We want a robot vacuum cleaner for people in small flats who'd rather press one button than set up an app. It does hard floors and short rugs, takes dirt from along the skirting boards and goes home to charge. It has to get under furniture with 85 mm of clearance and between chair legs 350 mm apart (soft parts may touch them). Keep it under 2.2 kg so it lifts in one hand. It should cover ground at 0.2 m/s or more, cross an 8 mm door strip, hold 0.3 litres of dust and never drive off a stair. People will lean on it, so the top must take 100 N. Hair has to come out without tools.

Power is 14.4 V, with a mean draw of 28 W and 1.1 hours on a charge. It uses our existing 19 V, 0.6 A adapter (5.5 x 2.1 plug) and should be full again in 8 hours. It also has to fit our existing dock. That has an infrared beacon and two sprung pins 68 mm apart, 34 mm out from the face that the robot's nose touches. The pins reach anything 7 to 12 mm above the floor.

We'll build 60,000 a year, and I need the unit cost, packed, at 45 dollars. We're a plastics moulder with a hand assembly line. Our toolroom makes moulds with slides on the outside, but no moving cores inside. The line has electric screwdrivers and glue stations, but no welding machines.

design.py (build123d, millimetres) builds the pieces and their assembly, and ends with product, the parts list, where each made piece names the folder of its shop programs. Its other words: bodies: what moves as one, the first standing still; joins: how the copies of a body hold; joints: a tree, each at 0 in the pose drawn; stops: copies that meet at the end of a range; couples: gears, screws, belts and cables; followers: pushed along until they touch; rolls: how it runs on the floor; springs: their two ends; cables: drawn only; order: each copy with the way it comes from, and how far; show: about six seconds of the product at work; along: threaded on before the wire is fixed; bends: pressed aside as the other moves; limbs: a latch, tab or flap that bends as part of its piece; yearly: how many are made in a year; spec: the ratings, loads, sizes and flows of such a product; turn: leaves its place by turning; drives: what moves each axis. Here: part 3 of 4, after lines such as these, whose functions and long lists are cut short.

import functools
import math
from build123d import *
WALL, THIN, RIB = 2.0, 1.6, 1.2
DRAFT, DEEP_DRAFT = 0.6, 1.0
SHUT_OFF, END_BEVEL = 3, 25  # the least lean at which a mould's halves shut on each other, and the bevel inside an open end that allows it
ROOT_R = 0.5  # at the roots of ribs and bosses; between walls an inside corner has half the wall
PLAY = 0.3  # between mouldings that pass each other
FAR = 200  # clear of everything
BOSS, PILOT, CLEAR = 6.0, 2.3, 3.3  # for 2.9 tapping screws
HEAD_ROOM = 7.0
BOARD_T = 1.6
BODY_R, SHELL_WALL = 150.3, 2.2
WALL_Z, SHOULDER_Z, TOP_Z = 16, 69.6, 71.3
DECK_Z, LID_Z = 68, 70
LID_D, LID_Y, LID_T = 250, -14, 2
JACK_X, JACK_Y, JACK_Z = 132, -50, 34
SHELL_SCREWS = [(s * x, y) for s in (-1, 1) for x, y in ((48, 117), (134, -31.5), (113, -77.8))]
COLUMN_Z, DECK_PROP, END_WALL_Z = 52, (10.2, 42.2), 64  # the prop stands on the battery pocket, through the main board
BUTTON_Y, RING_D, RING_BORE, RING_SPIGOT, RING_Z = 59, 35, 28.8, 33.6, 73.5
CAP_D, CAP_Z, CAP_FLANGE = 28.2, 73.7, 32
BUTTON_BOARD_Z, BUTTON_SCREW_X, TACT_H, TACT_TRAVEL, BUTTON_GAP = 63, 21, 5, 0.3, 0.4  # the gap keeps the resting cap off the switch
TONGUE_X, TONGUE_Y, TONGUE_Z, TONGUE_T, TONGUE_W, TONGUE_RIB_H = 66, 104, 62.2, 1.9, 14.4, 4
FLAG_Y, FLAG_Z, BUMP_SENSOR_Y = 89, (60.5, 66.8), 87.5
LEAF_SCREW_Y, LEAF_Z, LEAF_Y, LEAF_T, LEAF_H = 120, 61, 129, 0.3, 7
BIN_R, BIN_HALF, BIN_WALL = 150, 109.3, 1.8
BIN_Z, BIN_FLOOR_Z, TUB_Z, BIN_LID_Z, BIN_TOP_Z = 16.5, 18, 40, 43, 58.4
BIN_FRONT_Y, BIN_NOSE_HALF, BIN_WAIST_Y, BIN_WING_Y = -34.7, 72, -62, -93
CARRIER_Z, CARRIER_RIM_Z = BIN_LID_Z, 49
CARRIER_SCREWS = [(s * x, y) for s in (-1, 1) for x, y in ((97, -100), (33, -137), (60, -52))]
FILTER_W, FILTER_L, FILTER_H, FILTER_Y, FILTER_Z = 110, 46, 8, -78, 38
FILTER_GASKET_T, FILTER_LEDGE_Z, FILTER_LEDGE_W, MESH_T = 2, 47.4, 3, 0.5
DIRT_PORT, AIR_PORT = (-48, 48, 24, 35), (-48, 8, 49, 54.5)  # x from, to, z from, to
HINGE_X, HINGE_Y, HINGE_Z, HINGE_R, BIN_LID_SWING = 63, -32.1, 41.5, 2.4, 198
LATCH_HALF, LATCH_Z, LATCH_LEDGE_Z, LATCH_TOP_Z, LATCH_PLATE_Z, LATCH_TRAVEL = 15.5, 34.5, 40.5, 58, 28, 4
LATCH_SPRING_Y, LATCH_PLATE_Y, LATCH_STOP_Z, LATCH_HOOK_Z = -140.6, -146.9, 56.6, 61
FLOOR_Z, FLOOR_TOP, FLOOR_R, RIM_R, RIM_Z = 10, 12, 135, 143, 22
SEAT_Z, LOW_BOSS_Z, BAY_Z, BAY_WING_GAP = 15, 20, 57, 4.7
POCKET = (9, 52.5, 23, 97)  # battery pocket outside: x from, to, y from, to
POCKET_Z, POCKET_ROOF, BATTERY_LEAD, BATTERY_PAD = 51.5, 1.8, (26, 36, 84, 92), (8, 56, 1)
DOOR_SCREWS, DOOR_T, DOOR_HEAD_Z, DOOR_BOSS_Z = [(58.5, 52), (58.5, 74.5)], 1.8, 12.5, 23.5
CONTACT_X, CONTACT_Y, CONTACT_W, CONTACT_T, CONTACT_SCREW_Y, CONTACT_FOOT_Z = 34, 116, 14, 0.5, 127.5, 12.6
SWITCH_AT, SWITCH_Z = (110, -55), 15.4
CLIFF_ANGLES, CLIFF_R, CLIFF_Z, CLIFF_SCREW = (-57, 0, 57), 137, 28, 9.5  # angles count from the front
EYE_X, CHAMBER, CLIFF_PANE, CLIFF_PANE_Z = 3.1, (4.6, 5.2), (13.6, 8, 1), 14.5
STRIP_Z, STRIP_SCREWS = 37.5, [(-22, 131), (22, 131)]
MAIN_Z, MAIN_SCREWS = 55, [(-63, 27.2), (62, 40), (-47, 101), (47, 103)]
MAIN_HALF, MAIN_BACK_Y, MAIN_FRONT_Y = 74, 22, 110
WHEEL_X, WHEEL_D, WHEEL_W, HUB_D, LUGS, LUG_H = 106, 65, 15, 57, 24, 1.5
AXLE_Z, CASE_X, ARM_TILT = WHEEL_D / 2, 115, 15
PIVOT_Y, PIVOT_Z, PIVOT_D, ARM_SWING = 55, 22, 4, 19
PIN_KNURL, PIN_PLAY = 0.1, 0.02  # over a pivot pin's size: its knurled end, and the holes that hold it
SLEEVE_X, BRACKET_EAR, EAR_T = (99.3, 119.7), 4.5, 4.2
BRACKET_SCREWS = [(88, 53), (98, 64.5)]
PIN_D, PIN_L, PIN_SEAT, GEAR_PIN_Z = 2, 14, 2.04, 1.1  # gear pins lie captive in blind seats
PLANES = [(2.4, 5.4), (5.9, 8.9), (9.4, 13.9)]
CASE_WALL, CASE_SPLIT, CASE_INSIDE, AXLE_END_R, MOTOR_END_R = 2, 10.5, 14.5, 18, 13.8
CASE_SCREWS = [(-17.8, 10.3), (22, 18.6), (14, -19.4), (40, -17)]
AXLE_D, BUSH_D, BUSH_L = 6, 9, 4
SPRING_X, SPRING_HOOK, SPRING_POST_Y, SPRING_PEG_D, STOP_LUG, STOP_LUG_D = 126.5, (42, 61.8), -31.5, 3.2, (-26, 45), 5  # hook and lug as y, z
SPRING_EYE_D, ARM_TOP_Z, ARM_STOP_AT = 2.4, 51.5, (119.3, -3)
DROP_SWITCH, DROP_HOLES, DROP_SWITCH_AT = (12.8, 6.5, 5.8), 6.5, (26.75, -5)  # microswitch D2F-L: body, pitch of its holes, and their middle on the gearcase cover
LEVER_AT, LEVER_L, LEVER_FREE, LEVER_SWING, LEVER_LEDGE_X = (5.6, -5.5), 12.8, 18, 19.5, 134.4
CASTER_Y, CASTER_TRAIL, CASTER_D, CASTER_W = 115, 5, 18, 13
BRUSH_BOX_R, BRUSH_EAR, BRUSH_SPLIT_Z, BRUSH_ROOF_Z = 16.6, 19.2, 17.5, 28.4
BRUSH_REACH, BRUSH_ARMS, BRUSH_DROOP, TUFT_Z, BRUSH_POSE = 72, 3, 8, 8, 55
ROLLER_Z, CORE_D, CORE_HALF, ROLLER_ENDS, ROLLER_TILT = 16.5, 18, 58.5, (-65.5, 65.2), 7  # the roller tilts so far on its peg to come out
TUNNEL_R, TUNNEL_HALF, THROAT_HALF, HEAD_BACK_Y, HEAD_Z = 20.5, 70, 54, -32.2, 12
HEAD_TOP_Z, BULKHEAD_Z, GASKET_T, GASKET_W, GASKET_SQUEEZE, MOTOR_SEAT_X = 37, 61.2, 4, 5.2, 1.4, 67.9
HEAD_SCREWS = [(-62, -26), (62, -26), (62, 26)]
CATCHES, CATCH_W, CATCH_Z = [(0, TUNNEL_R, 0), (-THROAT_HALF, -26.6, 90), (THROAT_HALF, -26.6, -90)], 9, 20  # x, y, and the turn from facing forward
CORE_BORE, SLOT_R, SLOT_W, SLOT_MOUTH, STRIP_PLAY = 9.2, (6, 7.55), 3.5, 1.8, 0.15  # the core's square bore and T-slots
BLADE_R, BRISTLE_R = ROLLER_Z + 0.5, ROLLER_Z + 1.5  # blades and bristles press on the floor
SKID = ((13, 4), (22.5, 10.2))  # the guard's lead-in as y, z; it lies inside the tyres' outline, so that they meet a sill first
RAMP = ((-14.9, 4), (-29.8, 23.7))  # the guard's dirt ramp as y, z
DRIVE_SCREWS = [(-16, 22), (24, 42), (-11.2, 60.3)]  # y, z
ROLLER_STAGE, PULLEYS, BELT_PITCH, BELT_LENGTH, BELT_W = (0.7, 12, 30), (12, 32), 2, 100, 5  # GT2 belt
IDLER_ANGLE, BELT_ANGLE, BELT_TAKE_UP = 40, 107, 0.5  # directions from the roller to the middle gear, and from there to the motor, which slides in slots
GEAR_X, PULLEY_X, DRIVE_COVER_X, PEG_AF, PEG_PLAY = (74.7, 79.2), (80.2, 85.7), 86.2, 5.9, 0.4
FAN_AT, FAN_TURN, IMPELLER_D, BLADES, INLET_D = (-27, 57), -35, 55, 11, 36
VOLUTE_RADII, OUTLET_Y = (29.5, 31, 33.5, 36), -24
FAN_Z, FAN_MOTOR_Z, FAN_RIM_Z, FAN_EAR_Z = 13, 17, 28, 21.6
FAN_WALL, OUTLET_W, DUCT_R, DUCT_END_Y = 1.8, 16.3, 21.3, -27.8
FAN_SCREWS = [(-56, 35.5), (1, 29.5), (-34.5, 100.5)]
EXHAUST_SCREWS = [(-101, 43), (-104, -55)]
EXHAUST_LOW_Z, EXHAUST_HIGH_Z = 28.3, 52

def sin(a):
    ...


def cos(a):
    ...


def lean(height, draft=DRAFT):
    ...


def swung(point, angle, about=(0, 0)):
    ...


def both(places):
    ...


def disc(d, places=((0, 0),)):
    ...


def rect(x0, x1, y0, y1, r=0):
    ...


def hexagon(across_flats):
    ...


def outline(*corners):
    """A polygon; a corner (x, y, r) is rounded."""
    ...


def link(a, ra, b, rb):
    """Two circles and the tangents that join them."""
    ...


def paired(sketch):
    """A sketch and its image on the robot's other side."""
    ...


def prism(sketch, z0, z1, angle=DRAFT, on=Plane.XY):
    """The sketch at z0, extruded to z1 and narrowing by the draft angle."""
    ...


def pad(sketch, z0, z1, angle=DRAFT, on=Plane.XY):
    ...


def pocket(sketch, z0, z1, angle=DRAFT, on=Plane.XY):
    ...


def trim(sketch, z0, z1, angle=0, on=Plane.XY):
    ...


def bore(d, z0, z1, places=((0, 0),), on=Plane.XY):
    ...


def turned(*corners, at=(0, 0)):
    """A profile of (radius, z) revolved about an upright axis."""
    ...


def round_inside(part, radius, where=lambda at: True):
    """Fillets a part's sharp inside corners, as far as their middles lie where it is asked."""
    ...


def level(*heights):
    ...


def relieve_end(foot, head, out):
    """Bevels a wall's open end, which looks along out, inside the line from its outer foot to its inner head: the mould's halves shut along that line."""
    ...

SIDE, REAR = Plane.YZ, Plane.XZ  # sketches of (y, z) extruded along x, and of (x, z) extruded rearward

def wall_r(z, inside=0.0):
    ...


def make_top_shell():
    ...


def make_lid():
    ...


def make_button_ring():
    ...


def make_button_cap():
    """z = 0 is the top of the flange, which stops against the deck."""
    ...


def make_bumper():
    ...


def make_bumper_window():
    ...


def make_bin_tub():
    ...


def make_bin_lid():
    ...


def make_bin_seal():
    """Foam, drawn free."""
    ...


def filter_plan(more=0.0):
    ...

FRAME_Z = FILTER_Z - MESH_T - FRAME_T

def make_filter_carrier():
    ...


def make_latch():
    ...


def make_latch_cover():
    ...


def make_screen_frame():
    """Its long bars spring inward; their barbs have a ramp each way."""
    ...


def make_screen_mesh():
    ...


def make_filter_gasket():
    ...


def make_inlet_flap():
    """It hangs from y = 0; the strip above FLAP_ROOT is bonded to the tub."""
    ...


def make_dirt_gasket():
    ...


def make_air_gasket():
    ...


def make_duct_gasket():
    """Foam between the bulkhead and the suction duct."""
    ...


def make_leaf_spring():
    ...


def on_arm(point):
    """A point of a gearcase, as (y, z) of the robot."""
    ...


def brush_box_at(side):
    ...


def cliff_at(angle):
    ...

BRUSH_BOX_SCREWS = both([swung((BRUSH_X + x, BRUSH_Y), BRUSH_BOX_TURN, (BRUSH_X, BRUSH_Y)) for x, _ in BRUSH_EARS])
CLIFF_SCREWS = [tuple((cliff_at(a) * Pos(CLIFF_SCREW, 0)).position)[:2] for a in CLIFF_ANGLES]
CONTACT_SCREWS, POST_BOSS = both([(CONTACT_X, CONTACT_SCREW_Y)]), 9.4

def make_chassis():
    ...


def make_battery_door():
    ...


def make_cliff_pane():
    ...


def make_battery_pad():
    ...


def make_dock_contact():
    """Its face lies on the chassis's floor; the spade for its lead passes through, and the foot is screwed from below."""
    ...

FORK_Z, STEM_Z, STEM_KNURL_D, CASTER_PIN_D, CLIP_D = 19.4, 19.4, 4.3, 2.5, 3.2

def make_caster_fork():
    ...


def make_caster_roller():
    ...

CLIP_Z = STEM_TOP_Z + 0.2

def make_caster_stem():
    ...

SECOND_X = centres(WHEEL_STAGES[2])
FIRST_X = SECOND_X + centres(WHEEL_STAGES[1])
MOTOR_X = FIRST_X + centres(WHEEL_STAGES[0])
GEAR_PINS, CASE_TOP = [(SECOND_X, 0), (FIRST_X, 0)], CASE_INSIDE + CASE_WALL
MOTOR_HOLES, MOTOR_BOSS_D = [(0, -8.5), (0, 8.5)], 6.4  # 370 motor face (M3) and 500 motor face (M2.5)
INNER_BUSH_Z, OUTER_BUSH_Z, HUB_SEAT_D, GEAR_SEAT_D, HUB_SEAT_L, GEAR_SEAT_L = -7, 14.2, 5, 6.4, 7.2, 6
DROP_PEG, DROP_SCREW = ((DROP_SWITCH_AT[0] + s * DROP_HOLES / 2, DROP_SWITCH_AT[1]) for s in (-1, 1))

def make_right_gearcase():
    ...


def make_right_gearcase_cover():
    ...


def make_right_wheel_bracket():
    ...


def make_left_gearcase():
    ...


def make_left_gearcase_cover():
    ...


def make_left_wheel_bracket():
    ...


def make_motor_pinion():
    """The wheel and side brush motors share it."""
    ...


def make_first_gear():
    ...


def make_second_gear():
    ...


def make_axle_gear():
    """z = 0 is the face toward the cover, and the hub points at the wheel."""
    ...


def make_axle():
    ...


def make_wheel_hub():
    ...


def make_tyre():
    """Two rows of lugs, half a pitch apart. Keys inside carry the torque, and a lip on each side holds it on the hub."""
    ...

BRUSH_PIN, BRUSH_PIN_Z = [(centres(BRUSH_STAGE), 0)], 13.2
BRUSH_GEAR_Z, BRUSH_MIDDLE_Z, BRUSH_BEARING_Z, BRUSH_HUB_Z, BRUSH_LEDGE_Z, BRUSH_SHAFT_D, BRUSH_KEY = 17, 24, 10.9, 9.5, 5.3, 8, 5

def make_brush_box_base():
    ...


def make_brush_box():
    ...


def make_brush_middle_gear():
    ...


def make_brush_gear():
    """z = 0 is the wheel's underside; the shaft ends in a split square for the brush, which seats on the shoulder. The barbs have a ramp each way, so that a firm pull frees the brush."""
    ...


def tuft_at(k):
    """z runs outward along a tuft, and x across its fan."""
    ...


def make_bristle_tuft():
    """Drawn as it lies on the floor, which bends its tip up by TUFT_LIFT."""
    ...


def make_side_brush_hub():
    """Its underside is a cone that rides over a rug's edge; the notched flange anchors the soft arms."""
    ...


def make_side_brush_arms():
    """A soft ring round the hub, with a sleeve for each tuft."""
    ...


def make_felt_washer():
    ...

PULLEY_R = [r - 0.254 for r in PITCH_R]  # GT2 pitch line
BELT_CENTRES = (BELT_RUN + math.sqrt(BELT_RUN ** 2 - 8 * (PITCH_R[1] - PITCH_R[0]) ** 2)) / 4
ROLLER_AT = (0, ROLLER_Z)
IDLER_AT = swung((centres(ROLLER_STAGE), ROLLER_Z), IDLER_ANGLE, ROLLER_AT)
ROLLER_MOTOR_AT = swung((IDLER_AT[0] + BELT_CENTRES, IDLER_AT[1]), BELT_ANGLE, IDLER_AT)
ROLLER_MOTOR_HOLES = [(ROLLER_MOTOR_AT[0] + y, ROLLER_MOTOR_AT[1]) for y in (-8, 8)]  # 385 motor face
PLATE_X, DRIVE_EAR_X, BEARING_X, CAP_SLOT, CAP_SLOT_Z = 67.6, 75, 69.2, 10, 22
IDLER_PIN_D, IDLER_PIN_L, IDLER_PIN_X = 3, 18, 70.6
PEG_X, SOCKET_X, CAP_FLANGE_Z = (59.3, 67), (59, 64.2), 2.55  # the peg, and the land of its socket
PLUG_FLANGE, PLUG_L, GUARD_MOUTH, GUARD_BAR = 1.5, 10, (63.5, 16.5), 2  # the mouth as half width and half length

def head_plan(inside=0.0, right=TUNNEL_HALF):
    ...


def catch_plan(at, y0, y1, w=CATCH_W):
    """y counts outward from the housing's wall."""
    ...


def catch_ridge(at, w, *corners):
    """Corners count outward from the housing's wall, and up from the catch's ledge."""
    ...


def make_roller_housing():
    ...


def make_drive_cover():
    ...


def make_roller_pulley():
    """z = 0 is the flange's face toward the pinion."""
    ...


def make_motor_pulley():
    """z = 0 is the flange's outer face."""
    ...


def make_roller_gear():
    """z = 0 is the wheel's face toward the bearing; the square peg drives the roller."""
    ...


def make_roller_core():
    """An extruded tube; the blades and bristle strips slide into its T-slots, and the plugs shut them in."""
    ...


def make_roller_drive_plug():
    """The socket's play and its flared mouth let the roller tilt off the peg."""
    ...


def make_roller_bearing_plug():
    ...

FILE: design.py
def strip_foot():
    """The T-foot of a blade or bristle strip, across it and outward from the roller's axis."""
    return rect(STRIP_PLAY - SLOT_W / 2, SLOT_W / 2 - STRIP_PLAY, SLOT_R[0] + STRIP_PLAY, SLOT_R[1], 0.3)


def make_roller_blade():
    """A notch in the middle passes the guard's bar."""
    half, root = CORE_HALF - STRIP_PLAY, SLOT_MOUTH / 2 - STRIP_PLAY
    with BuildPart() as p:
        pad(strip_foot() + paired(outline((0, SLOT_R[1] - 0.5), (root, SLOT_R[1] - 0.5), (root, CORE_D / 2), (0.5, BLADE_R), (0, BLADE_R))), -half, half, 0, SIDE)
        pocket(rect(-GUARD_BAR, GUARD_BAR, CORE_D / 2 + 0.5, CORE_D + 2, 1), -2, 2, 0, REAR)
    return p.part


def make_roller_end_cap():
    """z runs along the roller, from the housing's outer face."""
    flange, race = CAP_FLANGE_Z, TUNNEL_HALF + ROLLER_ENDS[0]
    with BuildPart() as p:
        pad(rect(-CAP_SLOT / 2 + 0.1, CAP_SLOT / 2 - 0.1, HEAD_Z - ROLLER_Z + 0.05, CAP_SLOT_Z - ROLLER_Z - 0.05, 0.8), flange, 0, 0)
        pad(disc(CORE_D), flange, flange + 1.4, 0)
        pad(disc(6.8), flange, race, 0)
        pad(disc(5.04), race, race + 4.5, 0)
        pocket(rect(-3.3, 3.3, -2.8, 3.7, 0.8), 0, flange - 0.2, 0)
        pocket(disc(2.2), 0, race + 3)
    return p.part


RAMP_ANGLE = math.degrees(math.atan2(RAMP[1][1] - RAMP[0][1], RAMP[0][0] - RAMP[1][0]))
RAMP_HALF, RAMP_UNDER = THROAT_HALF - 2.6, THIN / sin(RAMP_ANGLE)
SCRAPER_W, SCRAPER_T, SCRAPER_LIP, SCRAPER_ROOT, SCRAPER_NOTCH = 101, 0.6, 5, 8, (1.5, -0.8)  # the lip reaches down to the floor, and the root is bonded on the ramp


def ramp(inside=0.0):
    """The wedge up which dirt slides to the bin, or the hollow so far under it."""
    (y0, z0), (y1, z1), (skid_y, skid_z) = *RAMP, SKID[1]
    back = inside / sin(RAMP_ANGLE)
    peak = z1 - lean(back + inside, RAMP_ANGLE)
    rear = y1 + inside - lean(peak - z0, DEEP_DRAFT)
    corners = [(y1 + inside, peak, inside / 2), (rear, z0)] if inside else [(y1, z1), (y1 - lean(z1 - skid_z), skid_z), (-skid_y, skid_z), (y0 - RAMP_UNDER, z0)]
    with BuildPart() as p:
        pad(outline((y0 - back, z0), *corners), -FAR, FAR, 0, SIDE)
        trim(rect(inside - RAMP_HALF, RAMP_HALF - inside, -FAR, FAR), z0, z1, DRAFT)
    return p.part


def keel(up=0.0):
    """All that lies so far above the guard's underside, which rises to the front and to the rear."""
    half = [(y, z + up) for y, z in (*SKID, (FAR, SKID[1][1]))] + [(FAR, TOP_Z)]
    return Part() + prism(outline(*half, *[(-y, z) for y, z in half[::-1]]), -FAR, FAR, 0, SIDE)


def guard_hollow(more=0.0):
    return rect(WALL - TUNNEL_HALF - more, PLATE_X - PLAY - THIN + more, WALL - TUNNEL_R - more, TUNNEL_R - RIB + more)


def guard_mouth():
    half_x, half_y = GUARD_MOUTH
    return rect(-half_x, half_x, -half_y, half_y, 2) + rect(0.4 - RAMP_HALF, RAMP_HALF - 0.4, RAMP[1][0], 0)


def make_roller_guard():
    (y0, z0), right = RAMP[0], PLATE_X - PLAY
    with BuildPart() as p:
        pad(head_plan(0.15, right) + rect(0.15 - TUNNEL_HALF, right, 0, SKID[1][0]) + [catch_plan(at, -1, 2.2) for at in CATCHES], HEAD_Z, z0)
        add(keel(), mode=Mode.INTERSECT)
        add(keel(WALL) & Part() + prism(guard_hollow(), HEAD_Z, z0), mode=Mode.SUBTRACT)
        pocket(guard_mouth() - rect(-GUARD_BAR / 2, GUARD_BAR / 2, 0, FAR), z0, HEAD_Z, 0)
        pad(rect(-GUARD_BAR / 2, GUARD_BAR / 2, y0 - 1.8, 0), z0, z0 + WALL, 0)  # the bar keeps cords and fringes out
        add(ramp())
        add(ramp(THIN), mode=Mode.SUBTRACT)
        for at in CATCHES:  # springy arms whose barbs have a ramp each way, so that a firm pull frees the guard; a window under each lets the mould form it
            pad(catch_plan(at, 1.05, 2.2), HEAD_Z, CATCH_Z + 2)
            add(catch_ridge(at, 4, (1.3, -0.4), (0.35, 0.55), (0.35, 0.8), (1.3, 2)))
            pocket(catch_plan(at, -0.15, 1.05, 5), z0, HEAD_Z, 0)
    return p.part


def scraper_corners():
    half = [(SCRAPER_W / 2, -SCRAPER_LIP), (SCRAPER_W / 2, SCRAPER_ROOT), (SCRAPER_NOTCH[0], SCRAPER_ROOT), SCRAPER_NOTCH]
    return [(s * x, y, 0.5) for s in (1, -1) for x, y in half[::s]]


def make_scraper():
    """It lies on top of the dirt ramp, y = 0 at the ramp's foot; its edge skims the floor, and a notch passes the guard's bar."""
    return slab(outline(*scraper_corners()), SCRAPER_T)


# Fan and ducts

FAN_PLACE = Pos(*FAN_AT) * Rot(Z=FAN_TURN)
FAN_MOTOR_HOLES, FAN_ROTOR_D, FAN_ROTOR_Z, IMPELLER_Z = [(-6, 0), (6, 0)], 20, 26, 17.8
OUTLET_X = VOLUTE_RADII[2] - VOLUTE_RADII[1] + VOLUTE_RADII[3]


def spiral(more=0.0):
    """Four quarter circles that widen from the tongue to the outlet."""
    r1, r2, r3, r4 = VOLUTE_RADII
    middles = [(0, 0), (0, r2 - r1), (r2 - r3, r2 - r1), (r2 - r3, r2 - r1 + r3 - r4)]
    with BuildSketch() as s:
        with BuildLine():
            arcs = [CenterArc(at, r + more, 180 + 90 * k + 20 * (k == 0), 90 - 20 * (k == 0)) for k, (at, r) in enumerate(zip(middles, VOLUTE_RADII))]
            Line(arcs[3] @ 1, arcs[0] @ 0)
        make_face()
    return s.sketch


def volute_plan(more=0.0, past=0.0):
    return FAN_PLACE * (spiral(more) + rect(-OUTLET_X - more, -OUTLET_X + OUTLET_W + more, OUTLET_Y - past, VOLUTE_RADII[1] - VOLUTE_RADII[0] + VOLUTE_RADII[2] - VOLUTE_RADII[3]))


def motor_dais(more=0.0):
    """The raised floor under the fan motor, and the channel for its lead."""
    return disc(22 + 2 * more, [FAN_AT]) + rect(FAN_AT[0] + 3 - more, FAN_AT[0] + 8 + more, FAN_AT[1], FAN_AT[1] + 45)


def outlet_flare():
    """The outlet widens toward the rim over its last millimetre, where the mould's halves shut."""
    return prism(FAN_PLACE * rect(-OUTLET_X + 0.1, -OUTLET_X + OUTLET_W - 0.1, OUTLET_Y - 1, OUTLET_Y + 0.6), FAN_Z + FAN_WALL, FAN_RIM_Z, -SHUT_OFF)


def make_fan_housing():
    with BuildPart() as p:
        pad(volute_plan(FAN_WALL), FAN_EAR_Z, FAN_Z)
        pad(volute_plan(FAN_WALL), FAN_EAR_Z, FAN_RIM_Z)
        for at in FAN_SCREWS:  # forked ears for the grommets
            way = Pos(*at) * Rot(Z=math.degrees(math.atan2(at[1] - FAN_AT[1], at[0] - FAN_AT[0])))
            pad(way * (link((0, 0), 5, (-8, 0), 5) - disc(5.5) - outline((0, -2.2), (6, -2.8), (6, 2.8), (0, 2.2))), FAN_EAR_Z, FAN_EAR_Z + FAN_WALL, 0)
        pocket(volute_plan(0, 2), FAN_RIM_Z, FAN_Z + FAN_WALL)
        pad(motor_dais(FAN_WALL) & volute_plan(1), FAN_Z + 1, FAN_MOTOR_Z, 0)
        pocket(motor_dais(), FAN_Z, FAN_MOTOR_Z - FAN_WALL, 0)
        round_inside(p.part, FAN_WALL / 2, lambda at: at.Z < FAN_MOTOR_Z + 0.1 and not level(FAN_MOTOR_Z)(at))
        round_inside(p.part, ROOT_R, level(FAN_EAR_Z + FAN_WALL))
        add(outlet_flare(), mode=Mode.SUBTRACT)
        bore(2.3, FAN_Z, FAN_MOTOR_Z, [(FAN_AT[0] + x, FAN_AT[1]) for x, _ in FAN_MOTOR_HOLES])
        bore(3.4, FAN_Z, FAN_MOTOR_Z, [(FAN_AT[0] + 3, FAN_AT[1] + 7)])
    return p.part


def make_impeller():
    """Backward-curved blades; it turns anticlockwise seen from above."""
    plate, top, r0, r1 = IMPELLER_Z + 1.4, FAN_RIM_Z - 0.7, INLET_D / 2 - 1.5, IMPELLER_D / 2 - 0.9
    with BuildSketch() as blade:
        with BuildLine():
            camber = ThreePointArc((r0, 0), swung(((r0 + r1) / 2, 0), -21), swung((r1, 0), -37))
        SlotArc(camber, 1.3)
    with BuildPart() as p:
        pad(disc(IMPELLER_D), IMPELLER_Z, plate, 0)
        add(turned((0, plate), (FAN_ROTOR_D / 2 + 1.5, plate), (FAN_ROTOR_D / 2 + 1.3, top, 1.6), (0, top)))
        pad(Sketch() + [Rot(Z=360 * k / BLADES) * blade.sketch for k in range(BLADES)], plate, top)
        bore(FAN_ROTOR_D + 0.1, IMPELLER_Z, FAN_ROTOR_Z)  # bonded to the rotor's bell
        round_inside(p.part, 0.7, level(plate))
        round_inside(p.part, ROOT_R, level(FAN_ROTOR_Z))
    return p.part


def duct_plan(inside=0.0, past=0.0):
    x0, x1, r = AIR_PORT[0] - 2 + inside, AIR_PORT[1] + 2 - inside, DUCT_R - inside
    left, right, end = FAN_AT[0] - r, FAN_AT[0] + r, DUCT_END_Y - past
    return outline((x0, end), (x1, end), (x1, -16), (right, 15), (right, FAN_AT[1]), (left, FAN_AT[1]), (left, -6), (x0, -16)) + disc(2 * r, [FAN_AT])


def under_floor(up=0.0):
    """All that lies under the suction duct's floor, which climbs over the roller housing."""
    low, high = FAN_RIM_Z + up, AIR_PORT[2] - 2 + up
    return prism(outline((FAR, 0), (FAR, low), (23.5, low), (-6, high), (-FAR, high), (-FAR, 0)), -FAR, FAR, 0, SIDE)


def under_roof(down=0.0):
    low, high = 41 - down, AIR_PORT[3] + 2 - down
    return prism(outline((FAR, 0), (FAR, low), (34, low), (0, high), (-FAR, high), (-FAR, 0)), -FAR, FAR, 0, SIDE)


def make_fan_cover():
    with BuildPart() as p:
        pad(volute_plan(FAN_WALL) + duct_plan(), FAN_RIM_Z, BULKHEAD_Z, 0)
        add(under_floor(FAN_WALL), mode=Mode.INTERSECT)
        add(under_floor(), mode=Mode.SUBTRACT)
        pad(FAN_PLACE * (spiral(-0.15) - disc(2 * VOLUTE_RADII[0] - 2.4) - spiral(-1.25) - rect(-FAR, -12, -FAR, 0)), FAN_RIM_Z, FAN_RIM_Z - 1.2, 0)  # spigot in the housing
        pad(disc(2 * (DUCT_R - FAN_WALL - 0.15), [FAN_AT]) & rect(-FAR, FAR, FAN_AT[1], FAR), FAN_RIM_Z + FAN_WALL, FAN_RIM_Z + FAN_WALL + 1.2, 0)  # spigot in the duct
        bore(INLET_D, FAN_RIM_Z, FAN_RIM_Z + 4, [FAN_AT])
    return p.part


def duct_room():
    with BuildPart() as p:
        pad(duct_plan(FAN_WALL, 2), FAN_RIM_Z, BULKHEAD_Z)
        add(under_roof(FAN_WALL), mode=Mode.INTERSECT)
    return p.part


def inlet_flare():
    """The suction duct's mouth widens toward its floor, where the mould's halves shut."""
    x0, x1, _, roof = AIR_PORT
    return prism(rect(x0, x1, DUCT_END_Y - 2, DUCT_END_Y + 1), roof + 2 - FAN_WALL, AIR_PORT[2] - 2, -SHUT_OFF)


def make_suction_duct():
    with BuildPart() as p:
        pad(duct_plan(), FAN_RIM_Z, BULKHEAD_Z)
        add(under_roof(), mode=Mode.INTERSECT)
        add(duct_room(), mode=Mode.SUBTRACT)
        round_inside(p.part, FAN_WALL / 2)
        add(inlet_flare(), mode=Mode.SUBTRACT)
        add(under_floor(FAN_WALL), mode=Mode.SUBTRACT)
    return p.part


def exhaust_body(inside=0.0):
    """From the fan's outlet, under the left wheel motor and past the wheel, to the grille."""
    def along(across, x):
        start = swung((FAN_AT[0] + across, FAN_AT[1] + OUTLET_Y - 0.4 + 2 * inside), FAN_TURN, FAN_AT)
        return [start, (x, start[1] + (x - start[0]) / math.tan(math.radians(-FAN_TURN)))]
    left, right, front = -92.5 + inside, -75.6 - inside, -38.6 - inside
    plan = outline(*along(-OUTLET_X - FAN_WALL + inside, left), (left, front, 3 + inside), (-FAR, front), (-FAR, -90), (-130, -86 + 1.4 * inside), (-116, -72 + 1.3 * inside), (-93, -69.5 + 1.2 * inside),
                   (right, -55 + 0.5 * inside), *along(-OUTLET_X + OUTLET_W + FAN_WALL - inside, right)[::-1])
    low, high = EXHAUST_LOW_Z - inside, EXHAUST_HIGH_Z - inside
    with BuildPart() as p:
        pad(plan & disc(2 * wall_r(FLOOR_TOP, SHELL_WALL + 0.7 - 2 * inside)), FLOOR_TOP, EXHAUST_HIGH_Z)
        trim(outline((FAR, 0), (FAR, low), (22 - inside / 2, low), (-6 - inside / 2, high), (-FAR, high), (-FAR, 0)), -FAR, FAR, 0, SIDE)
    return p.part


def over_rim():
    """The room that the chassis's rim takes from the exhaust duct."""
    top, r = RIM_Z + 0.1, RIM_R - 2.3
    return turned((FLOOR_R - 1.4, FLOOR_TOP - 0.1), (r - lean(top - WALL_Z - 1.2, SHUT_OFF), WALL_Z + 1.2), (r, top), (2 * FAR, top), (2 * FAR, FLOOR_TOP - 0.1))


@functools.cache
def exhaust_mouths():
    """The U-shaped ends: the way that each looks, and the outer foot and inner head of its two side walls."""
    mouths = []
    for face in (exhaust_body() - exhaust_body(THIN) - over_rim()).faces().filter_by(lambda f: len(f.edges()) == 8):
        feet, heads, _ = face.vertices().group_by(Axis.Z)
        out = face.normal_at()
        mouths.append((Vector(out.X, out.Y).normalized(), [(Vector(feet.sort_by_distance(head)[1]), Vector(head)) for head in heads]))
    return mouths


def make_exhaust_duct():
    ear, well = EXHAUST_SCREWS[:1], EXHAUST_SCREWS[1:]
    with BuildPart() as p:
        add(exhaust_body())
        pad(disc(BOSS + 4, ear) + rect(ear[0][0], ear[0][0] + 19, ear[0][1] - 0.9, ear[0][1] + 0.9), FLOOR_TOP, LOW_BOSS_Z + WALL)
        add(exhaust_body(THIN), mode=Mode.SUBTRACT)
        pad(disc(HEAD_ROOM + 2.4, well), LOW_BOSS_Z, EXHAUST_HIGH_Z - 1, -DRAFT)
        round_inside(p.part, THIN / 2, lambda at: abs(at.Y - ear[0][1]) > 1.5 or at.Z > LOW_BOSS_Z + WALL)
        pocket(disc(BOSS + 0.8, ear), FLOOR_TOP, LOW_BOSS_Z)
        add(turned((0, FLOOR_TOP), (BOSS / 2 + 1, FLOOR_TOP), (BOSS / 2, FLOOR_TOP + 1), (0, FLOOR_TOP + 1), at=ear[0]), mode=Mode.SUBTRACT)  # clears the boss's root
        pocket(disc(HEAD_ROOM - 0.6, well), LOW_BOSS_Z + WALL, EXHAUST_HIGH_Z, -DRAFT)
        bore(CLEAR, LOW_BOSS_Z, LOW_BOSS_Z + WALL, EXHAUST_SCREWS)
        add(over_rim(), mode=Mode.SUBTRACT)
        for out, walls in exhaust_mouths():
            for foot, head in walls:
                relieve_end(foot, head, out)
    return p.part


# Boards and coil springs

SOCKET_Z = MAIN_Z + BOARD_T + 2.5

SOCKETS = {  # mouths of the main board's sockets: x, y, and the way that they face
    **{f"{name} {what}": (side * MAIN_HALF, y, 90 - 90 * side) for name, side in (("left", -1), ("right", 1))
       for what, y in (("wheel", 41), ("drop", 54.2), ("brush", 64.5), ("cliff", 75.5))},
    **{what: (x, MAIN_BACK_Y, 270) for what, x in (("button", -30), ("jack", -2), ("roller", 10))},
    "switch": (MAIN_HALF, 29, 0),
    **{what: (x, MAIN_FRONT_Y, 90) for what, x in (("fan", -35.5), ("front cliff", -23), ("dock", -12.5), ("strip", 18), ("battery", 35.5))}}
STRIP_R, STRIP_BACK_Y, STRIP_HALF, STRIP_INNER_R = 140.5, 123, 72, 132
CLIFF_BOARD, SIDE_BOARD, CLIFF_WIRES_X, BUTTON_BOARD, BUTTON_LEAD_Y = (-13, 13, -5, 5), (-14, 13, -7, 5), -9.7, (-25, 25, -14, 14), -23  # the button's socket lies outside its cap
SIDE_WIRES, WALL_PAIRS, WALL_PIN_R, SIDE_PIN_Y = (-11.2, -0.2), (24, 5, -5, -24), 134.1, -5.3  # where the wall sensors' leads stand: on the strip by angle and radius, and on a side board
SHROUD_Y, SHROUD_H, SHROUD_PEG_Y, SHROUD_PEG_D = (-1.5, 8.8), 8.2, 3.4, 1.5
LATCH_SPRING = (5.5, 0.5, LATCH_LEDGE_Z - THIN - BIN_FLOOR_Z - BIN_WALL)  # outside, wire, fitted length
BUTTON_SPRING = (17, 0.9, CAP_Z - THIN - BUTTON_BOARD_Z)
ARM_SPRING_Y = (SPRING_POST_Y - SPRING_PEG_D / 2 - 0.05, SPRING_HOOK[0] - SPRING_EYE_D / 2 + 0.55)  # behind the peg, and in the eye
ARM_SPRING = (5.5, 0.6, ARM_SPRING_Y[1] - ARM_SPRING_Y[0])


def main_board_plan():
    half = [(MAIN_HALF, MAIN_BACK_Y, 3), (MAIN_HALF, 95, 6), (54, MAIN_FRONT_Y, 10)]
    return outline(*half, *[(-x, y, r) for x, y, r in half[::-1]]) - disc(3.2, MAIN_SCREWS) - disc(4.6, [DECK_PROP])


def sensor_strip_plan():
    band = (disc(2 * STRIP_R) - disc(2 * STRIP_INNER_R)) & outline((0, 0), (STRIP_HALF * 2, 2 * STRIP_BACK_Y), (-STRIP_HALF * 2, 2 * STRIP_BACK_Y))
    return band + (rect(-38, 38, STRIP_BACK_Y, FAR) & disc(2 * STRIP_R)) - disc(3.2, STRIP_SCREWS) - disc(SHROUD_PEG_D + 0.1, [swung((0, WALL_PIN_R + SHROUD_PEG_Y), a) for a in WALL_PAIRS])


def cliff_board_plan():
    return rect(*CLIFF_BOARD, 2) - disc(2.4, [(CLIFF_SCREW, 0)])


def side_board_plan():
    """The cut corner passes the left gearcase."""
    x0, x1, y0, y1 = SIDE_BOARD
    return outline((x0, y1, 2), (x1, y1, 2), (x1, y0, 2), (x0 + 3, y0, 1), (x0, y0 + 3, 1)) - disc(2.4, [(CLIFF_SCREW, 0)]) - disc(SHROUD_PEG_D + 0.1, [(0, SIDE_PIN_Y + SHROUD_PEG_Y)])


def button_board_plan():
    _, x, back, front = BUTTON_BOARD
    half = [(x, front, 3), (x, back, 3), (6, back, 1), (6, BUTTON_LEAD_Y, 1)]
    return outline(*half, *[(-x, y, r) for x, y, r in half[::-1]]) - disc(2.4, both([(BUTTON_SCREW_X, 0)]))


def slab(sketch, height=BOARD_T):
    with BuildPart() as p:
        pad(sketch, 0, height, 0)
    return p.part


def make_main_board():
    return slab(main_board_plan())


def make_sensor_strip():
    return slab(sensor_strip_plan())


def make_cliff_board():
    return slab(cliff_board_plan())


def make_side_board():
    return slab(side_board_plan())


def shroud_chambers():
    """They lean enough for the mould's halves to shut at their open ends."""
    return prism(paired(rect(EYE_X - 1.85, EYE_X + 2, SHROUD_Y[0] - 1, SHROUD_Y[1] + 1)), SHROUD_H, 0, -SHUT_OFF)


def make_sensor_shroud():
    """Two tunnels over a wall sensor's LED and phototransistor, which keep the window's glare from it; y = 0 is at their leads."""
    with BuildPart() as p:
        pad(rect(-EYE_X - 3.5, EYE_X + 3.5, *SHROUD_Y), 0, SHROUD_H + RIB)
        add(shroud_chambers(), mode=Mode.SUBTRACT)
        pad(disc(SHROUD_PEG_D, [(0, SHROUD_PEG_Y)]), 0, 0.1 - BOARD_T, 0)
    return p.part


def make_button_board():
    return slab(button_board_plan())


def coil(outside, wire, length):
    return slab(disc(outside) - disc(outside - 2 * wire), length)


def make_latch_spring():
    return coil(*LATCH_SPRING)


def make_button_spring():
    return coil(*BUTTON_SPRING)


def make_suspension_spring():
    """The coil, and a loop at each end."""
    outside, wire, length = ARM_SPRING
    r = (outside - wire) / 2
    loops = [(0, r), (0, length - r)]
    with BuildPart() as p:
        pad(disc(outside) - disc(outside - 2 * wire), 2 * r, length - 2 * r, 0)
        pad(disc(outside, loops) + rect(-outside / 2, outside / 2, r, 2 * r) + rect(-outside / 2, outside / 2, length - 2 * r, length - r) - disc(outside - 2 * wire, loops), -wire / 2, wire / 2, 0, REAR)
        trim(disc(2 * outside), 0, length)
    return p.part


# Bought parts

WHEEL_MOTOR, BRUSH_MOTOR, ROLLER_MOTOR = (24.4, 30.8, 2), (32, 19.5, 2), (27.7, 38, 2.3)  # can, length, shaft
BATTERY_L, CELL_D, GROMMET_H, SLEEVE_D, MOTOR_THREAD_L, BATTERY_SOCKET = 68.3, 18.6, 5, 3.8, 4, (2, 9)


def pan_screw(d, length, head, height, point):
    with BuildPart() as p:
        add(turned((0, -length), (d / 2 - point / 2, -length), (d / 2, point - length), (d / 2, 0), (head / 2, 0), (head / 2, 0.55 * height), (0.32 * head, height), (0, height)))
        pocket(rect(-0.45 * d, 0.45 * d, -0.1 * d, 0.1 * d) + rect(-0.1 * d, 0.1 * d, -0.45 * d, 0.45 * d), height, 0.4 * height, 0)
    return p.part


def make_tapping_screw(d, length):
    return pan_screw(d, length, 1.9 * d, 0.83 * d, 0.8 * d)


def make_machine_screw(d, length):
    return pan_screw(d, length, 2 * d, 0.83 * d, 0.12 * d)


def make_dowel(d, length):
    with BuildPart() as p:
        pad(disc(d), 0, length, 0)
        chamfer(p.edges().filter_by(GeomType.CIRCLE), 0.1 * d)
    return p.part


def make_knurled_pin(d, length, knurl):
    """Plain but for a short straight knurl at the end that goes in last."""
    with BuildPart() as p:
        add(make_dowel(d, length))
        pad(disc(d + PIN_KNURL), length - knurl, length - 0.1 * d, 0)
    return p.part


def make_ring(inside, outside, height):
    return slab(disc(outside) - disc(inside), height)


def make_e_clip():
    return slab(disc(7) - disc(CLIP_D) - outline((0, -1.4), (4, -2), (4, 2), (0, 1.4)), 0.6)


def make_motor(size, boss, holes, thread=2.5, encoder=False):
    """The front face lies at z = 0, and the can behind it."""
    can, length, shaft = size
    with BuildPart() as p:
        add(turned((0, 1.5), (boss / 2, 1.5), (boss / 2, 0), (can / 2, 0, 1), (can / 2, -length, 0.6), (3.2, -length), (3.2, -length - 1.5), (0, -length - 1.5)))
        pad(paired(rect(can / 2 - 4, can / 2 - 3.5, -1.2, 1.2)), -length, -length - 2.7, 0)  # terminals
        if encoder:
            pad(disc(22), -length - 1.5, -length - 2.7, 0)
        bore(shaft + 0.1, 2, -length - 3)
        bore(thread, 0, -MOTOR_THREAD_L, holes)
    return p.part


def make_motor_rotor(size, reach, encoder=False):
    _, length, shaft = size
    with BuildPart() as p:
        pad(disc(shaft), reach, -length - 1.5, 0)
        if encoder:
            pad(disc(shaft), 0, -length - 3.5, 0)
            pad(disc(14), -length - 3.5, -length - 6, 0)
    return p.part


def make_fan_motor():
    with BuildPart() as p:
        add(turned((1.05, 0), (9.5, 0), (9.5, 3), (8, 3), (8, 7.6), (1.05, 7.6)))
        bore(2, 0, 3, FAN_MOTOR_HOLES)
    return p.part


def make_fan_rotor():
    top, r = FAN_ROTOR_Z - FAN_MOTOR_Z, FAN_ROTOR_D / 2
    with BuildPart() as p:
        add(turned((0, 0.5), (1, 0.5), (1, top - 1), (8.3, top - 1), (8.3, 3.4), (r, 3.4), (r, top, 0.5), (0, top)))
    return p.part


def make_belt():
    band = lambda more: link((0, 0), PULLEY_R[1] + more, (BELT_CENTRES, 0), PULLEY_R[0] + more)
    return slab(band(0.65) - band(0.01), BELT_W)


def make_battery():
    """Four sleeved 18650 cells, two by two, along z; its socket lies between the upper two."""
    half = CELL_D / 2
    with BuildPart() as p:
        pad(disc(CELL_D, both([(half, half), (half, -half)])) + rect(-CELL_D + 3.6, CELL_D - 3.6, -CELL_D + 3.6, CELL_D - 3.6), 0, BATTERY_L, 0)
        pad(rect(-4.5, 4.5, -CELL_D + 0.1, 0), *BATTERY_SOCKET, 0)
    return p.part


def make_rocker_switch():
    with BuildPart() as p:
        pad(rect(-10.5, 10.5, -7.5, 7.5), 0, 2, 0)
        pad(rect(-9.5, 9.5, -6.35, 6.35), 0, -11, 0)
        pad(paired(rect(3.1, 3.9, -2.4, 2.4)), -11, -17.1, 0)
        pad(outline((-8.3, 2), (8.3, 2), (8.3, 5.1), (-8.3, 2.3)), -5, 5, 0, REAR)
        pad(paired(outline((9.4, -1.65), (10, -1.65), (9.4, -7))), -3, 3, 0, REAR)  # spring catches
    return p.part


def make_jack():
    with BuildPart() as p:
        add(turned((0, -13), (3.25, -13), (3.25, -8), (4, -8), (4, 0), (5, 0), (5, 2), (2.8, 2), (2.8, -7), (1, -7), (1, 1), (0, 1)))
    return p.part


def make_jack_nut():
    return slab(hexagon(11) - disc(8), 2)


def make_tact_switch():
    with BuildPart() as p:
        pad(rect(-3, 3, -3, 3), 0, 3.6, 0)
        bore(3.5, 3 - TACT_TRAVEL, 3.6)
    return p.part


def make_tact_plunger():
    return slab(disc(3.4), TACT_H - 3)


def make_drop_switch():
    """It lies on its side, z = 0 up, with the middle of its holes at the origin and its terminals toward +y."""
    length, height, width = DROP_SWITCH
    with BuildPart() as p:
        pad(rect(-length / 2, length / 2, 1.5 - height, 1.5) - disc(2.05, both([(DROP_HOLES / 2, 0)])), 0, width, 0)
        pad(Sketch() + [rect(x - 0.2, x + 0.2, 1.5, 5) for x in (-5.08, 0, 5.08)], width / 2 - 0.5, width / 2 + 0.5, 0)
    return p.part


def make_drop_lever():
    with BuildPart() as p:
        pad(Pos(*LEVER_AT) * Rot(Z=LEVER_FREE) * (rect(-LEVER_L, 0, -0.15, 0.15) + disc(1)), 0.8, DROP_SWITCH[2] - 0.8, 0)
    return p.part


def make_bump_sensor():
    with BuildPart() as p:
        pad(rect(-6.5, 6.5, -3, 3), 0, 10.5, 0)
        pocket(rect(-2.5, 2.5, -4, 4), 3, 10.5, 0)
    return p.part


def make_grommet():
    with BuildPart() as p:
        add(turned((SLEEVE_D / 2, 0), (4.2, 0), (4.2, 1.6), (2.75, 1.6), (2.75, GROMMET_H - 1.6), (4.2, GROMMET_H - 1.6), (4.2, GROMMET_H), (SLEEVE_D / 2, GROMMET_H)))
    return p.part


def make_filter():
    pleats, half = 20, FILTER_W / 2 - 2.5
    fold = [(half * (k / pleats - 1), 0.6 + (FILTER_H - 2.2) * (k % 2)) for k in range(2 * pleats + 1)]
    with BuildPart() as p:
        pad(Pos(0, -FILTER_Y) * (filter_plan() - filter_plan(-FILTER_LEDGE_W)), 0, FILTER_H, 0)
        pad(outline(*fold, *[(x, z + 1) for x, z in fold[::-1]]), -FILTER_L / 2 + 2, FILTER_L / 2 - 2, 0, REAR)
    return p.part


def make_bristle_strip():
    """Half the roller's length, from x = 0; its first tuft stands clear of the guard's bar."""
    neck = SLOT_MOUTH / 2 - STRIP_PLAY
    with BuildPart() as p:
        pad(strip_foot() + rect(-neck, neck, SLOT_R[1] - 0.5, CORE_D / 2), 0.05, CORE_HALF - STRIP_PLAY, 0, SIDE)
        pad(disc(1.4, [(3.1 + 2.55 * k, 0) for k in range(22)]), CORE_D / 2, BRISTLE_R, -2.5)
    return p.part


# Where the modules lie

SIDES = (-1, 1)
FLIP = Rot(X=180)


def case_at(side):
    return Plane((side * CASE_X, 0, AXLE_Z), x_dir=(0, cos(ARM_TILT), sin(ARM_TILT)), z_dir=(side, 0, 0)).location


def across(x, at, angle=0, way=1):
    """z along the robot's x, at the point (y, z)."""
    return Plane((x, *at), x_dir=(0, cos(angle), sin(angle)), z_dir=(way, 0, 0)).location


def lengthwise(x, y, z, way=1):
    """z along the robot's y, and y upward when it looks to the rear."""
    return Plane((x, y, z), x_dir=(1, 0, 0), z_dir=(0, way, 0)).location


def spot(location):
    return [round(v, 3) for v in location.position]


ROLLER = Pos(0, 0, ROLLER_Z) * Rot(X=IDLER_ANGLE)
SHROUDS = [Rot(Z=a) * Pos(0, WALL_PIN_R, STRIP_Z + BOARD_T) for a in WALL_PAIRS] + [cliff_at(a) * Pos(0, SIDE_PIN_Y, CLIFF_Z + BOARD_T) for a in CLIFF_ANGLES[::2]]
FLAP = Pos(0, BIN_FRONT_Y - BIN_WALL - lean(0.5), TUB_Z - 0.5) * Rot(X=90 - DRAFT)
SCRAPER = Plane((0, *RAMP[0]), x_dir=(-1, 0, 0), z_dir=(0, sin(RAMP_ANGLE), cos(RAMP_ANGLE))).location
BATTERY = ((POCKET[0] + POCKET[1]) / 2, (POCKET[2] + POCKET[3] - BATTERY_L) / 2, FLOOR_Z + DOOR_T + CELL_D)
DROP_SWITCHES = [across(s * (CASE_X + CASE_TOP + DROP_SWITCH[2] / 2) - DROP_SWITCH[2] / 2, on_arm(DROP_SWITCH_AT), ARM_TILT) for s in SIDES]
WHEEL_MOTORS = [case_at(s) * Pos(MOTOR_X, 0) for s in SIDES]
BRUSH_MOTORS = [brush_box_at(s) * Pos(0, 0, BRUSH_ROOF_Z) * FLIP for s in SIDES]

if __name__ == "__main__":
    long_screw, screw, short_screw = (make_tapping_screw(2.9, length) for length in (13, 9.5, 6.5))
    small_screw, motor_screw, fan_motor_screw = make_tapping_screw(2.2, 6.5), make_machine_screw(2.5, 5), make_machine_screw(2, 4)
    pin, pivot_pin, wheel_motor_screw = make_dowel(PIN_D, PIN_L), make_knurled_pin(PIVOT_D, 30, 4.2), pan_screw(3, 5, 5.6, 2.4, 0.36)
    wheel_motor, wheel_rotor = make_motor(WHEEL_MOTOR, MOTOR_BOSS_D, MOTOR_HOLES, 3, True), make_motor_rotor(WHEEL_MOTOR, 6, True)
    brush_motor, brush_rotor = make_motor(BRUSH_MOTOR, MOTOR_BOSS_D, MOTOR_HOLES), make_motor_rotor(BRUSH_MOTOR, 7.5)
    pinion, first_gear, second_gear, axle_gear = make_motor_pinion(), make_first_gear(), make_second_gear(), make_axle_gear()
    axle, bush, hub, tyre, arm_spring = make_axle(), make_ring(AXLE_D, BUSH_D, BUSH_L), make_wheel_hub(), make_tyre(), make_suspension_spring()
    box_base, box, middle_gear, brush_gear = make_brush_box_base(), make_brush_box(), make_brush_middle_gear(), make_brush_gear()
    brush_hub, brush_arms, tuft, felt, blade, bristles = make_side_brush_hub(), make_side_brush_arms(), make_bristle_tuft(), make_felt_washer(), make_roller_blade(), make_bristle_strip()
    contact, grommet, washer = make_dock_contact(), make_grommet(), make_ring(3.2, 9, 0.8)
    side_board, cliff_pane, shroud = make_side_board(), make_cliff_pane(), make_sensor_shroud()
    drop_switch, drop_lever, switch_screw, bump_sensor = make_drop_switch(), make_drop_lever(), make_tapping_screw(2, 10), make_bump_sensor()
    sleeve, battery_pad = make_ring(3, SLEEVE_D, GROMMET_H), make_battery_pad()
    assembly = Compound(children=[
        Pos() * make_chassis(),  # Chassis-1
        Pos() * make_top_shell(),  # Top shell-1
        *[Pos(*at, COLUMN_Z - WALL) * FLIP * screw for at in SHELL_SCREWS],  # Shell screw
        Pos(0, LID_Y, LID_Z) * make_lid(),  # Lid-1
        Pos(0, BUTTON_Y, TOP_Z) * make_button_ring(),  # Button ring-1
        Pos(0, BUTTON_Y, DECK_Z) * make_button_cap(),  # Button cap-1
        Pos(0, BUTTON_Y, BUTTON_BOARD_Z) * make_button_spring(),  # Button spring-1
        Pos(0, BUTTON_Y, BUTTON_BOARD_Z - BOARD_T) * make_button_board(),  # Button board-1
        Pos(0, BUTTON_Y, BUTTON_BOARD_Z) * make_tact_switch(),  # Button switch-1
        Pos(0, BUTTON_Y, BUTTON_BOARD_Z + 3) * make_tact_plunger(),  # Button switch plunger-1
        *[Pos(s * BUTTON_SCREW_X, BUTTON_Y, BUTTON_BOARD_Z - BOARD_T) * FLIP * small_screw for s in SIDES],  # Button board screw
        Pos() * make_bumper(),  # Bumper-1
        Pos() * make_bumper_window(),  # Bumper window-1
        *[Pos(s * TONGUE_X, TONGUE_Y, TONGUE_Z - 1) * washer for s in SIDES],  # Bumper washer
        *[Pos(s * TONGUE_X, TONGUE_Y, TONGUE_Z - 1) * FLIP * short_screw for s in SIDES],  # Bumper screw
        Pos() * make_leaf_spring(),  # Bumper leaf spring-1
        Pos(0, LEAF_SCREW_Y, LEAF_Z - LEAF_T) * FLIP * short_screw,  # Leaf screw-1
        Pos() * make_bin_tub(),  # Bin tub-1
        Pos(0, 0, TUB_Z) * make_bin_seal(),  # Bin seal-1
        Pos() * make_bin_lid(),  # Bin lid-1
        *[across(s * (HINGE_X - 7), (HINGE_Y, HINGE_Z), 0, s) * pin for s in SIDES],  # Hinge pin
        Pos() * make_filter_carrier(),  # Filter carrier-1
        *[Pos(*at, CARRIER_Z) * FLIP * small_screw for at in CARRIER_SCREWS],  # Carrier screw
        Pos(0, FILTER_Y, FILTER_LEDGE_Z - FILTER_GASKET_T) * make_filter_gasket(),  # Filter gasket-1
        Pos(0, FILTER_Y, FILTER_Z) * make_filter(),  # Filter-1
        Pos(0, FILTER_Y, FILTER_Z - MESH_T) * make_screen_mesh(),  # Filter mesh-1
        Pos(0, FILTER_Y, FRAME_Z) * make_screen_frame(),  # Screen frame-1
        FLAP * make_inlet_flap(),  # Inlet flap-1
        Pos() * make_latch(),  # Bin latch-1
        Pos(0, LATCH_SPRING_Y, BIN_FLOOR_Z + BIN_WALL) * make_latch_spring(),  # Latch spring-1
        Pos() * make_latch_cover(),  # Latch cover-1
        case_at(-1) * make_left_gearcase(),  # Left gearcase-1
        case_at(1) * make_right_gearcase(),  # Right gearcase-1
        case_at(-1) * make_left_gearcase_cover(),  # Left gearcase cover-1
        case_at(1) * make_right_gearcase_cover(),  # Right gearcase cover-1
        *[case_at(s) * Pos(x, s * y, CASE_SPLIT + WALL) * small_screw for s in SIDES for x, y in CASE_SCREWS],  # Gearcase screw
        *[at * wheel_motor for at in WHEEL_MOTORS],  # Wheel motor
        *[at * wheel_rotor for at in WHEEL_MOTORS],  # Wheel motor rotor
        *[at * Pos(*hole, CASE_WALL) * wheel_motor_screw for at in WHEEL_MOTORS for hole in MOTOR_HOLES],  # Wheel motor screw
        *[at * Pos(0, 0, z) * pinion for motors, z in ((WHEEL_MOTORS, PLANES[0][0] - 0.4), (BRUSH_MOTORS, 3.7)) for at in motors],  # Motor pinion
        *[case_at(s) * Pos(*at, GEAR_PIN_Z) * pin for s in SIDES for at in GEAR_PINS],  # Gear pin
        *[case_at(s) * Pos(FIRST_X, 0, PLANES[0][0]) * first_gear for s in SIDES],  # First gear
        *[case_at(s) * Pos(SECOND_X, 0, PLANES[1][0]) * second_gear for s in SIDES],  # Second gear
        *[case_at(s) * Pos(0, 0, PLANES[2][1]) * FLIP * axle_gear for s in SIDES],  # Axle gear
        *[case_at(s) * axle for s in SIDES],  # Axle
        *[case_at(s) * Pos(0, 0, z) * bush for s in SIDES for z in (INNER_BUSH_Z, OUTER_BUSH_Z)],  # Axle bush
        *[case_at(s) * Pos(0, 0, WHEEL_X - CASE_X) * hub for s in SIDES],  # Wheel hub
        *[case_at(s) * Pos(0, 0, WHEEL_X - CASE_X) * tyre for s in SIDES],  # Tyre
        Pos() * make_left_wheel_bracket(),  # Left wheel bracket-1
        Pos() * make_right_wheel_bracket(),  # Right wheel bracket-1
        *[across(s * (SLEEVE_X[0] - 4.5), (PIVOT_Y, PIVOT_Z), 0, s) * pivot_pin for s in SIDES],  # Pivot pin
        *[Pos(*at, SEAT_Z - WALL) * FLIP * screw for at in both(BRACKET_SCREWS)],  # Bracket screw
        *[lengthwise(s * SPRING_X, ARM_SPRING_Y[0], SPRING_HOOK[1]) * arm_spring for s in SIDES],  # Suspension spring
        *[at * drop_switch for at in DROP_SWITCHES],  # Drop switch
        *[at * drop_lever for at in DROP_SWITCHES],  # Drop switch lever
        *[case_at(s) * Pos(DROP_SCREW[0], s * DROP_SCREW[1], CASE_TOP + DROP_SWITCH[2]) * switch_screw for s in SIDES],  # Drop switch screw
        Pos(0, CASTER_Y) * make_caster_fork(),  # Caster fork-1
        Pos(0, CASTER_Y) * make_caster_stem(),  # Caster stem-1
        Pos(0, CASTER_Y, CLIP_Z) * make_e_clip(),  # Caster clip-1
        across(0, (CASTER_Y - CASTER_TRAIL, CASTER_D / 2)) * make_caster_roller(),  # Caster wheel-1
        across(-10, (CASTER_Y - CASTER_TRAIL, CASTER_D / 2)) * make_knurled_pin(CASTER_PIN_D, 20, 2.7),  # Caster pin-1
        *[brush_box_at(s) * box_base for s in SIDES],  # Brush gearbox base
        *[brush_box_at(s) * box for s in SIDES],  # Brush gearbox top
        *[Pos(*at, SEAT_Z - WALL) * FLIP * long_screw for at in BRUSH_BOX_SCREWS],  # Brush gearbox screw
        *[at * brush_motor for at in BRUSH_MOTORS],  # Brush motor
        *[at * brush_rotor for at in BRUSH_MOTORS],  # Brush motor rotor
        *[at * Pos(*hole, 1.8) * motor_screw for at in BRUSH_MOTORS for hole in MOTOR_HOLES],  # Brush motor screw
        *[brush_box_at(s) * Pos(*BRUSH_PIN[0], BRUSH_PIN_Z) * pin for s in SIDES],  # Brush gear pin
        *[brush_box_at(s) * Pos(*BRUSH_PIN[0], BRUSH_MIDDLE_Z) * FLIP * middle_gear for s in SIDES],  # Brush middle gear
        *[brush_box_at(s) * Pos(0, 0, BRUSH_GEAR_Z) * brush_gear for s in SIDES],  # Brush gear
        *[brush_box_at(s) * Pos(0, 0, BRUSH_HUB_Z) * felt for s in SIDES],  # Felt washer
        *[brush_box_at(s) * brush_hub for s in SIDES],  # Side brush hub
        *[brush_box_at(s) * brush_arms for s in SIDES],  # Side brush arms
        *[brush_box_at(s) * tuft_at(k) * tuft for s in SIDES for k in range(BRUSH_ARMS)],  # Side brush bristles
        Pos() * make_roller_housing(),  # Roller housing-1
        *[Pos(*at, LOW_BOSS_Z + WALL) * screw for at in HEAD_SCREWS],  # Housing screw
        across(MOTOR_SEAT_X, ROLLER_MOTOR_AT, 90) * make_motor(ROLLER_MOTOR, 10, [(0, -8), (0, 8)]),  # Roller motor-1
        across(MOTOR_SEAT_X, ROLLER_MOTOR_AT) * make_motor_rotor(ROLLER_MOTOR, 17.5),  # Roller motor rotor-1
        *[across(TUNNEL_HALF, at) * motor_screw for at in ROLLER_MOTOR_HOLES],  # Roller motor screw
        across(PULLEY_X[1] + 0.5, ROLLER_MOTOR_AT, 0, -1) * make_motor_pulley(),  # Motor pulley-1
        across(PULLEY_X[0] - 0.9, IDLER_AT, IDLER_ANGLE) * make_roller_pulley(),  # Pulley gear-1
        across(PULLEY_X[0], IDLER_AT, BELT_ANGLE) * make_belt(),  # Belt-1
        across(IDLER_PIN_X, IDLER_AT) * make_dowel(IDLER_PIN_D, IDLER_PIN_L),  # Pulley pin-1
        across(GEAR_X[0], ROLLER_AT, IDLER_ANGLE) * make_roller_gear(),  # Roller gear-1
        across(BEARING_X, ROLLER_AT) * make_ring(10.8, 16, 5),  # Drive bearing outer ring-1
        across(BEARING_X, ROLLER_AT) * make_ring(8, 10.6, 5),  # Drive bearing inner ring-1
        Pos() * make_drive_cover(),  # Drive cover-1
        *[across(DRIVE_EAR_X + WALL, at) * small_screw for at in DRIVE_SCREWS],  # Drive cover screw
        ROLLER * make_roller_core(),  # Roller core-1
        across(CORE_HALF, ROLLER_AT, IDLER_ANGLE) * make_roller_drive_plug(),  # Roller drive plug-1
        across(-CORE_HALF, ROLLER_AT, IDLER_ANGLE, -1) * make_roller_bearing_plug(),  # Roller bearing plug-1
        *[ROLLER * Rot(X=a) * blade for a in (0, 180)],  # Roller blade
        *[ROLLER * Rot(X=a) * Rot(Z=end) * bristles for end in (0, 180) for a in (90, 270)],  # Roller bristles
        across(ROLLER_ENDS[0], ROLLER_AT) * make_ring(7.8, 13, 4),  # End bearing outer ring-1
        across(ROLLER_ENDS[0], ROLLER_AT) * make_ring(5, 7.6, 4),  # End bearing inner ring-1
        across(-TUNNEL_HALF, ROLLER_AT) * make_roller_end_cap(),  # Roller end cap-1
        Pos() * make_roller_guard(),  # Roller guard-1
        SCRAPER * make_scraper(),  # Scraper-1
        lengthwise(0, HEAD_BACK_Y, 0, -1) * make_dirt_gasket(),  # Dirt gasket-1
        lengthwise(0, HEAD_BACK_Y, 0, -1) * make_air_gasket(),  # Air gasket-1
        lengthwise(0, DUCT_END_Y + GASKET_SQUEEZE, 0, -1) * make_duct_gasket(),  # Duct gasket-1
        Pos() * make_fan_housing(),  # Fan housing-1
        Pos(*FAN_AT, FAN_MOTOR_Z) * make_fan_motor(),  # Fan motor-1
        Pos(*FAN_AT, FAN_MOTOR_Z) * make_fan_rotor(),  # Fan motor rotor-1
        *[Pos(FAN_AT[0] + x, FAN_AT[1], FAN_MOTOR_Z - FAN_WALL) * FLIP * fan_motor_screw for x, _ in FAN_MOTOR_HOLES],  # Fan motor screw
        Pos(*FAN_AT) * make_impeller(),  # Fan impeller-1
        Pos() * make_fan_cover(),  # Fan cover-1
        Pos() * make_suction_duct(),  # Suction duct-1
        *[Pos(*at, LOW_BOSS_Z) * grommet for at in FAN_SCREWS],  # Fan grommet
        *[Pos(*at, LOW_BOSS_Z) * sleeve for at in FAN_SCREWS],  # Grommet sleeve
        *[Pos(*at, LOW_BOSS_Z + GROMMET_H) * long_screw for at in FAN_SCREWS],  # Fan screw
        Pos() * make_exhaust_duct(),  # Exhaust duct-1
        *[Pos(*at, LOW_BOSS_Z + WALL) * screw for at in EXHAUST_SCREWS],  # Exhaust screw
        *[Pos(BATTERY[0] + s * CELL_D / 2, BATTERY[1] + BATTERY_L / 2, POCKET_Z - POCKET_ROOF - BATTERY_PAD[2]) * battery_pad for s in SIDES],  # Battery pad
        lengthwise(*BATTERY) * make_battery(),  # Battery-1
        Pos() * make_battery_door(),  # Battery door-1
        *[Pos(*at, DOOR_HEAD_Z) * FLIP * screw for at in DOOR_SCREWS],  # Door screw
        *[Pos(s * CONTACT_X, CONTACT_Y) * contact for s in SIDES],  # Dock contact
        *[Pos(*at, CONTACT_FOOT_Z) * FLIP * short_screw for at in CONTACT_SCREWS],  # Contact screw
        Pos(*SWITCH_AT, SWITCH_Z) * FLIP * make_rocker_switch(),  # Power switch-1
        across(JACK_X, (JACK_Y, JACK_Z)) * make_jack(),  # Charge jack-1
        across(JACK_X - 4.2, (JACK_Y, JACK_Z)) * make_jack_nut(),  # Jack nut-1
        cliff_at(0) * Pos(0, 0, CLIFF_Z) * make_cliff_board(),  # Cliff sensor board-1
        *[cliff_at(a) * Pos(0, 0, CLIFF_Z) * side_board for a in CLIFF_ANGLES[::2]],  # Side sensor board
        *[cliff_at(a) * Pos(0, 0, CLIFF_PANE_Z) * cliff_pane for a in CLIFF_ANGLES],  # Cliff sensor pane
        *[at * shroud for at in SHROUDS],  # Sensor shroud
        *[Pos(*at, CLIFF_Z + BOARD_T) * small_screw for at in CLIFF_SCREWS],  # Cliff board screw
        Pos(0, 0, STRIP_Z) * make_sensor_strip(),  # Sensor strip board-1
        *[Pos(*at, STRIP_Z + BOARD_T) * screw for at in STRIP_SCREWS],  # Strip screw

        Pos(0, 0, MAIN_Z) * make_main_board(),  # Main board-1
        *[Pos(s * TONGUE_X, BUMP_SENSOR_Y, MAIN_Z + BOARD_T) * bump_sensor for s in SIDES],  # Bump sensor
        *[Pos(*at, MAIN_Z + BOARD_T) * screw for at in MAIN_SCREWS],  # Main board screw
    ])
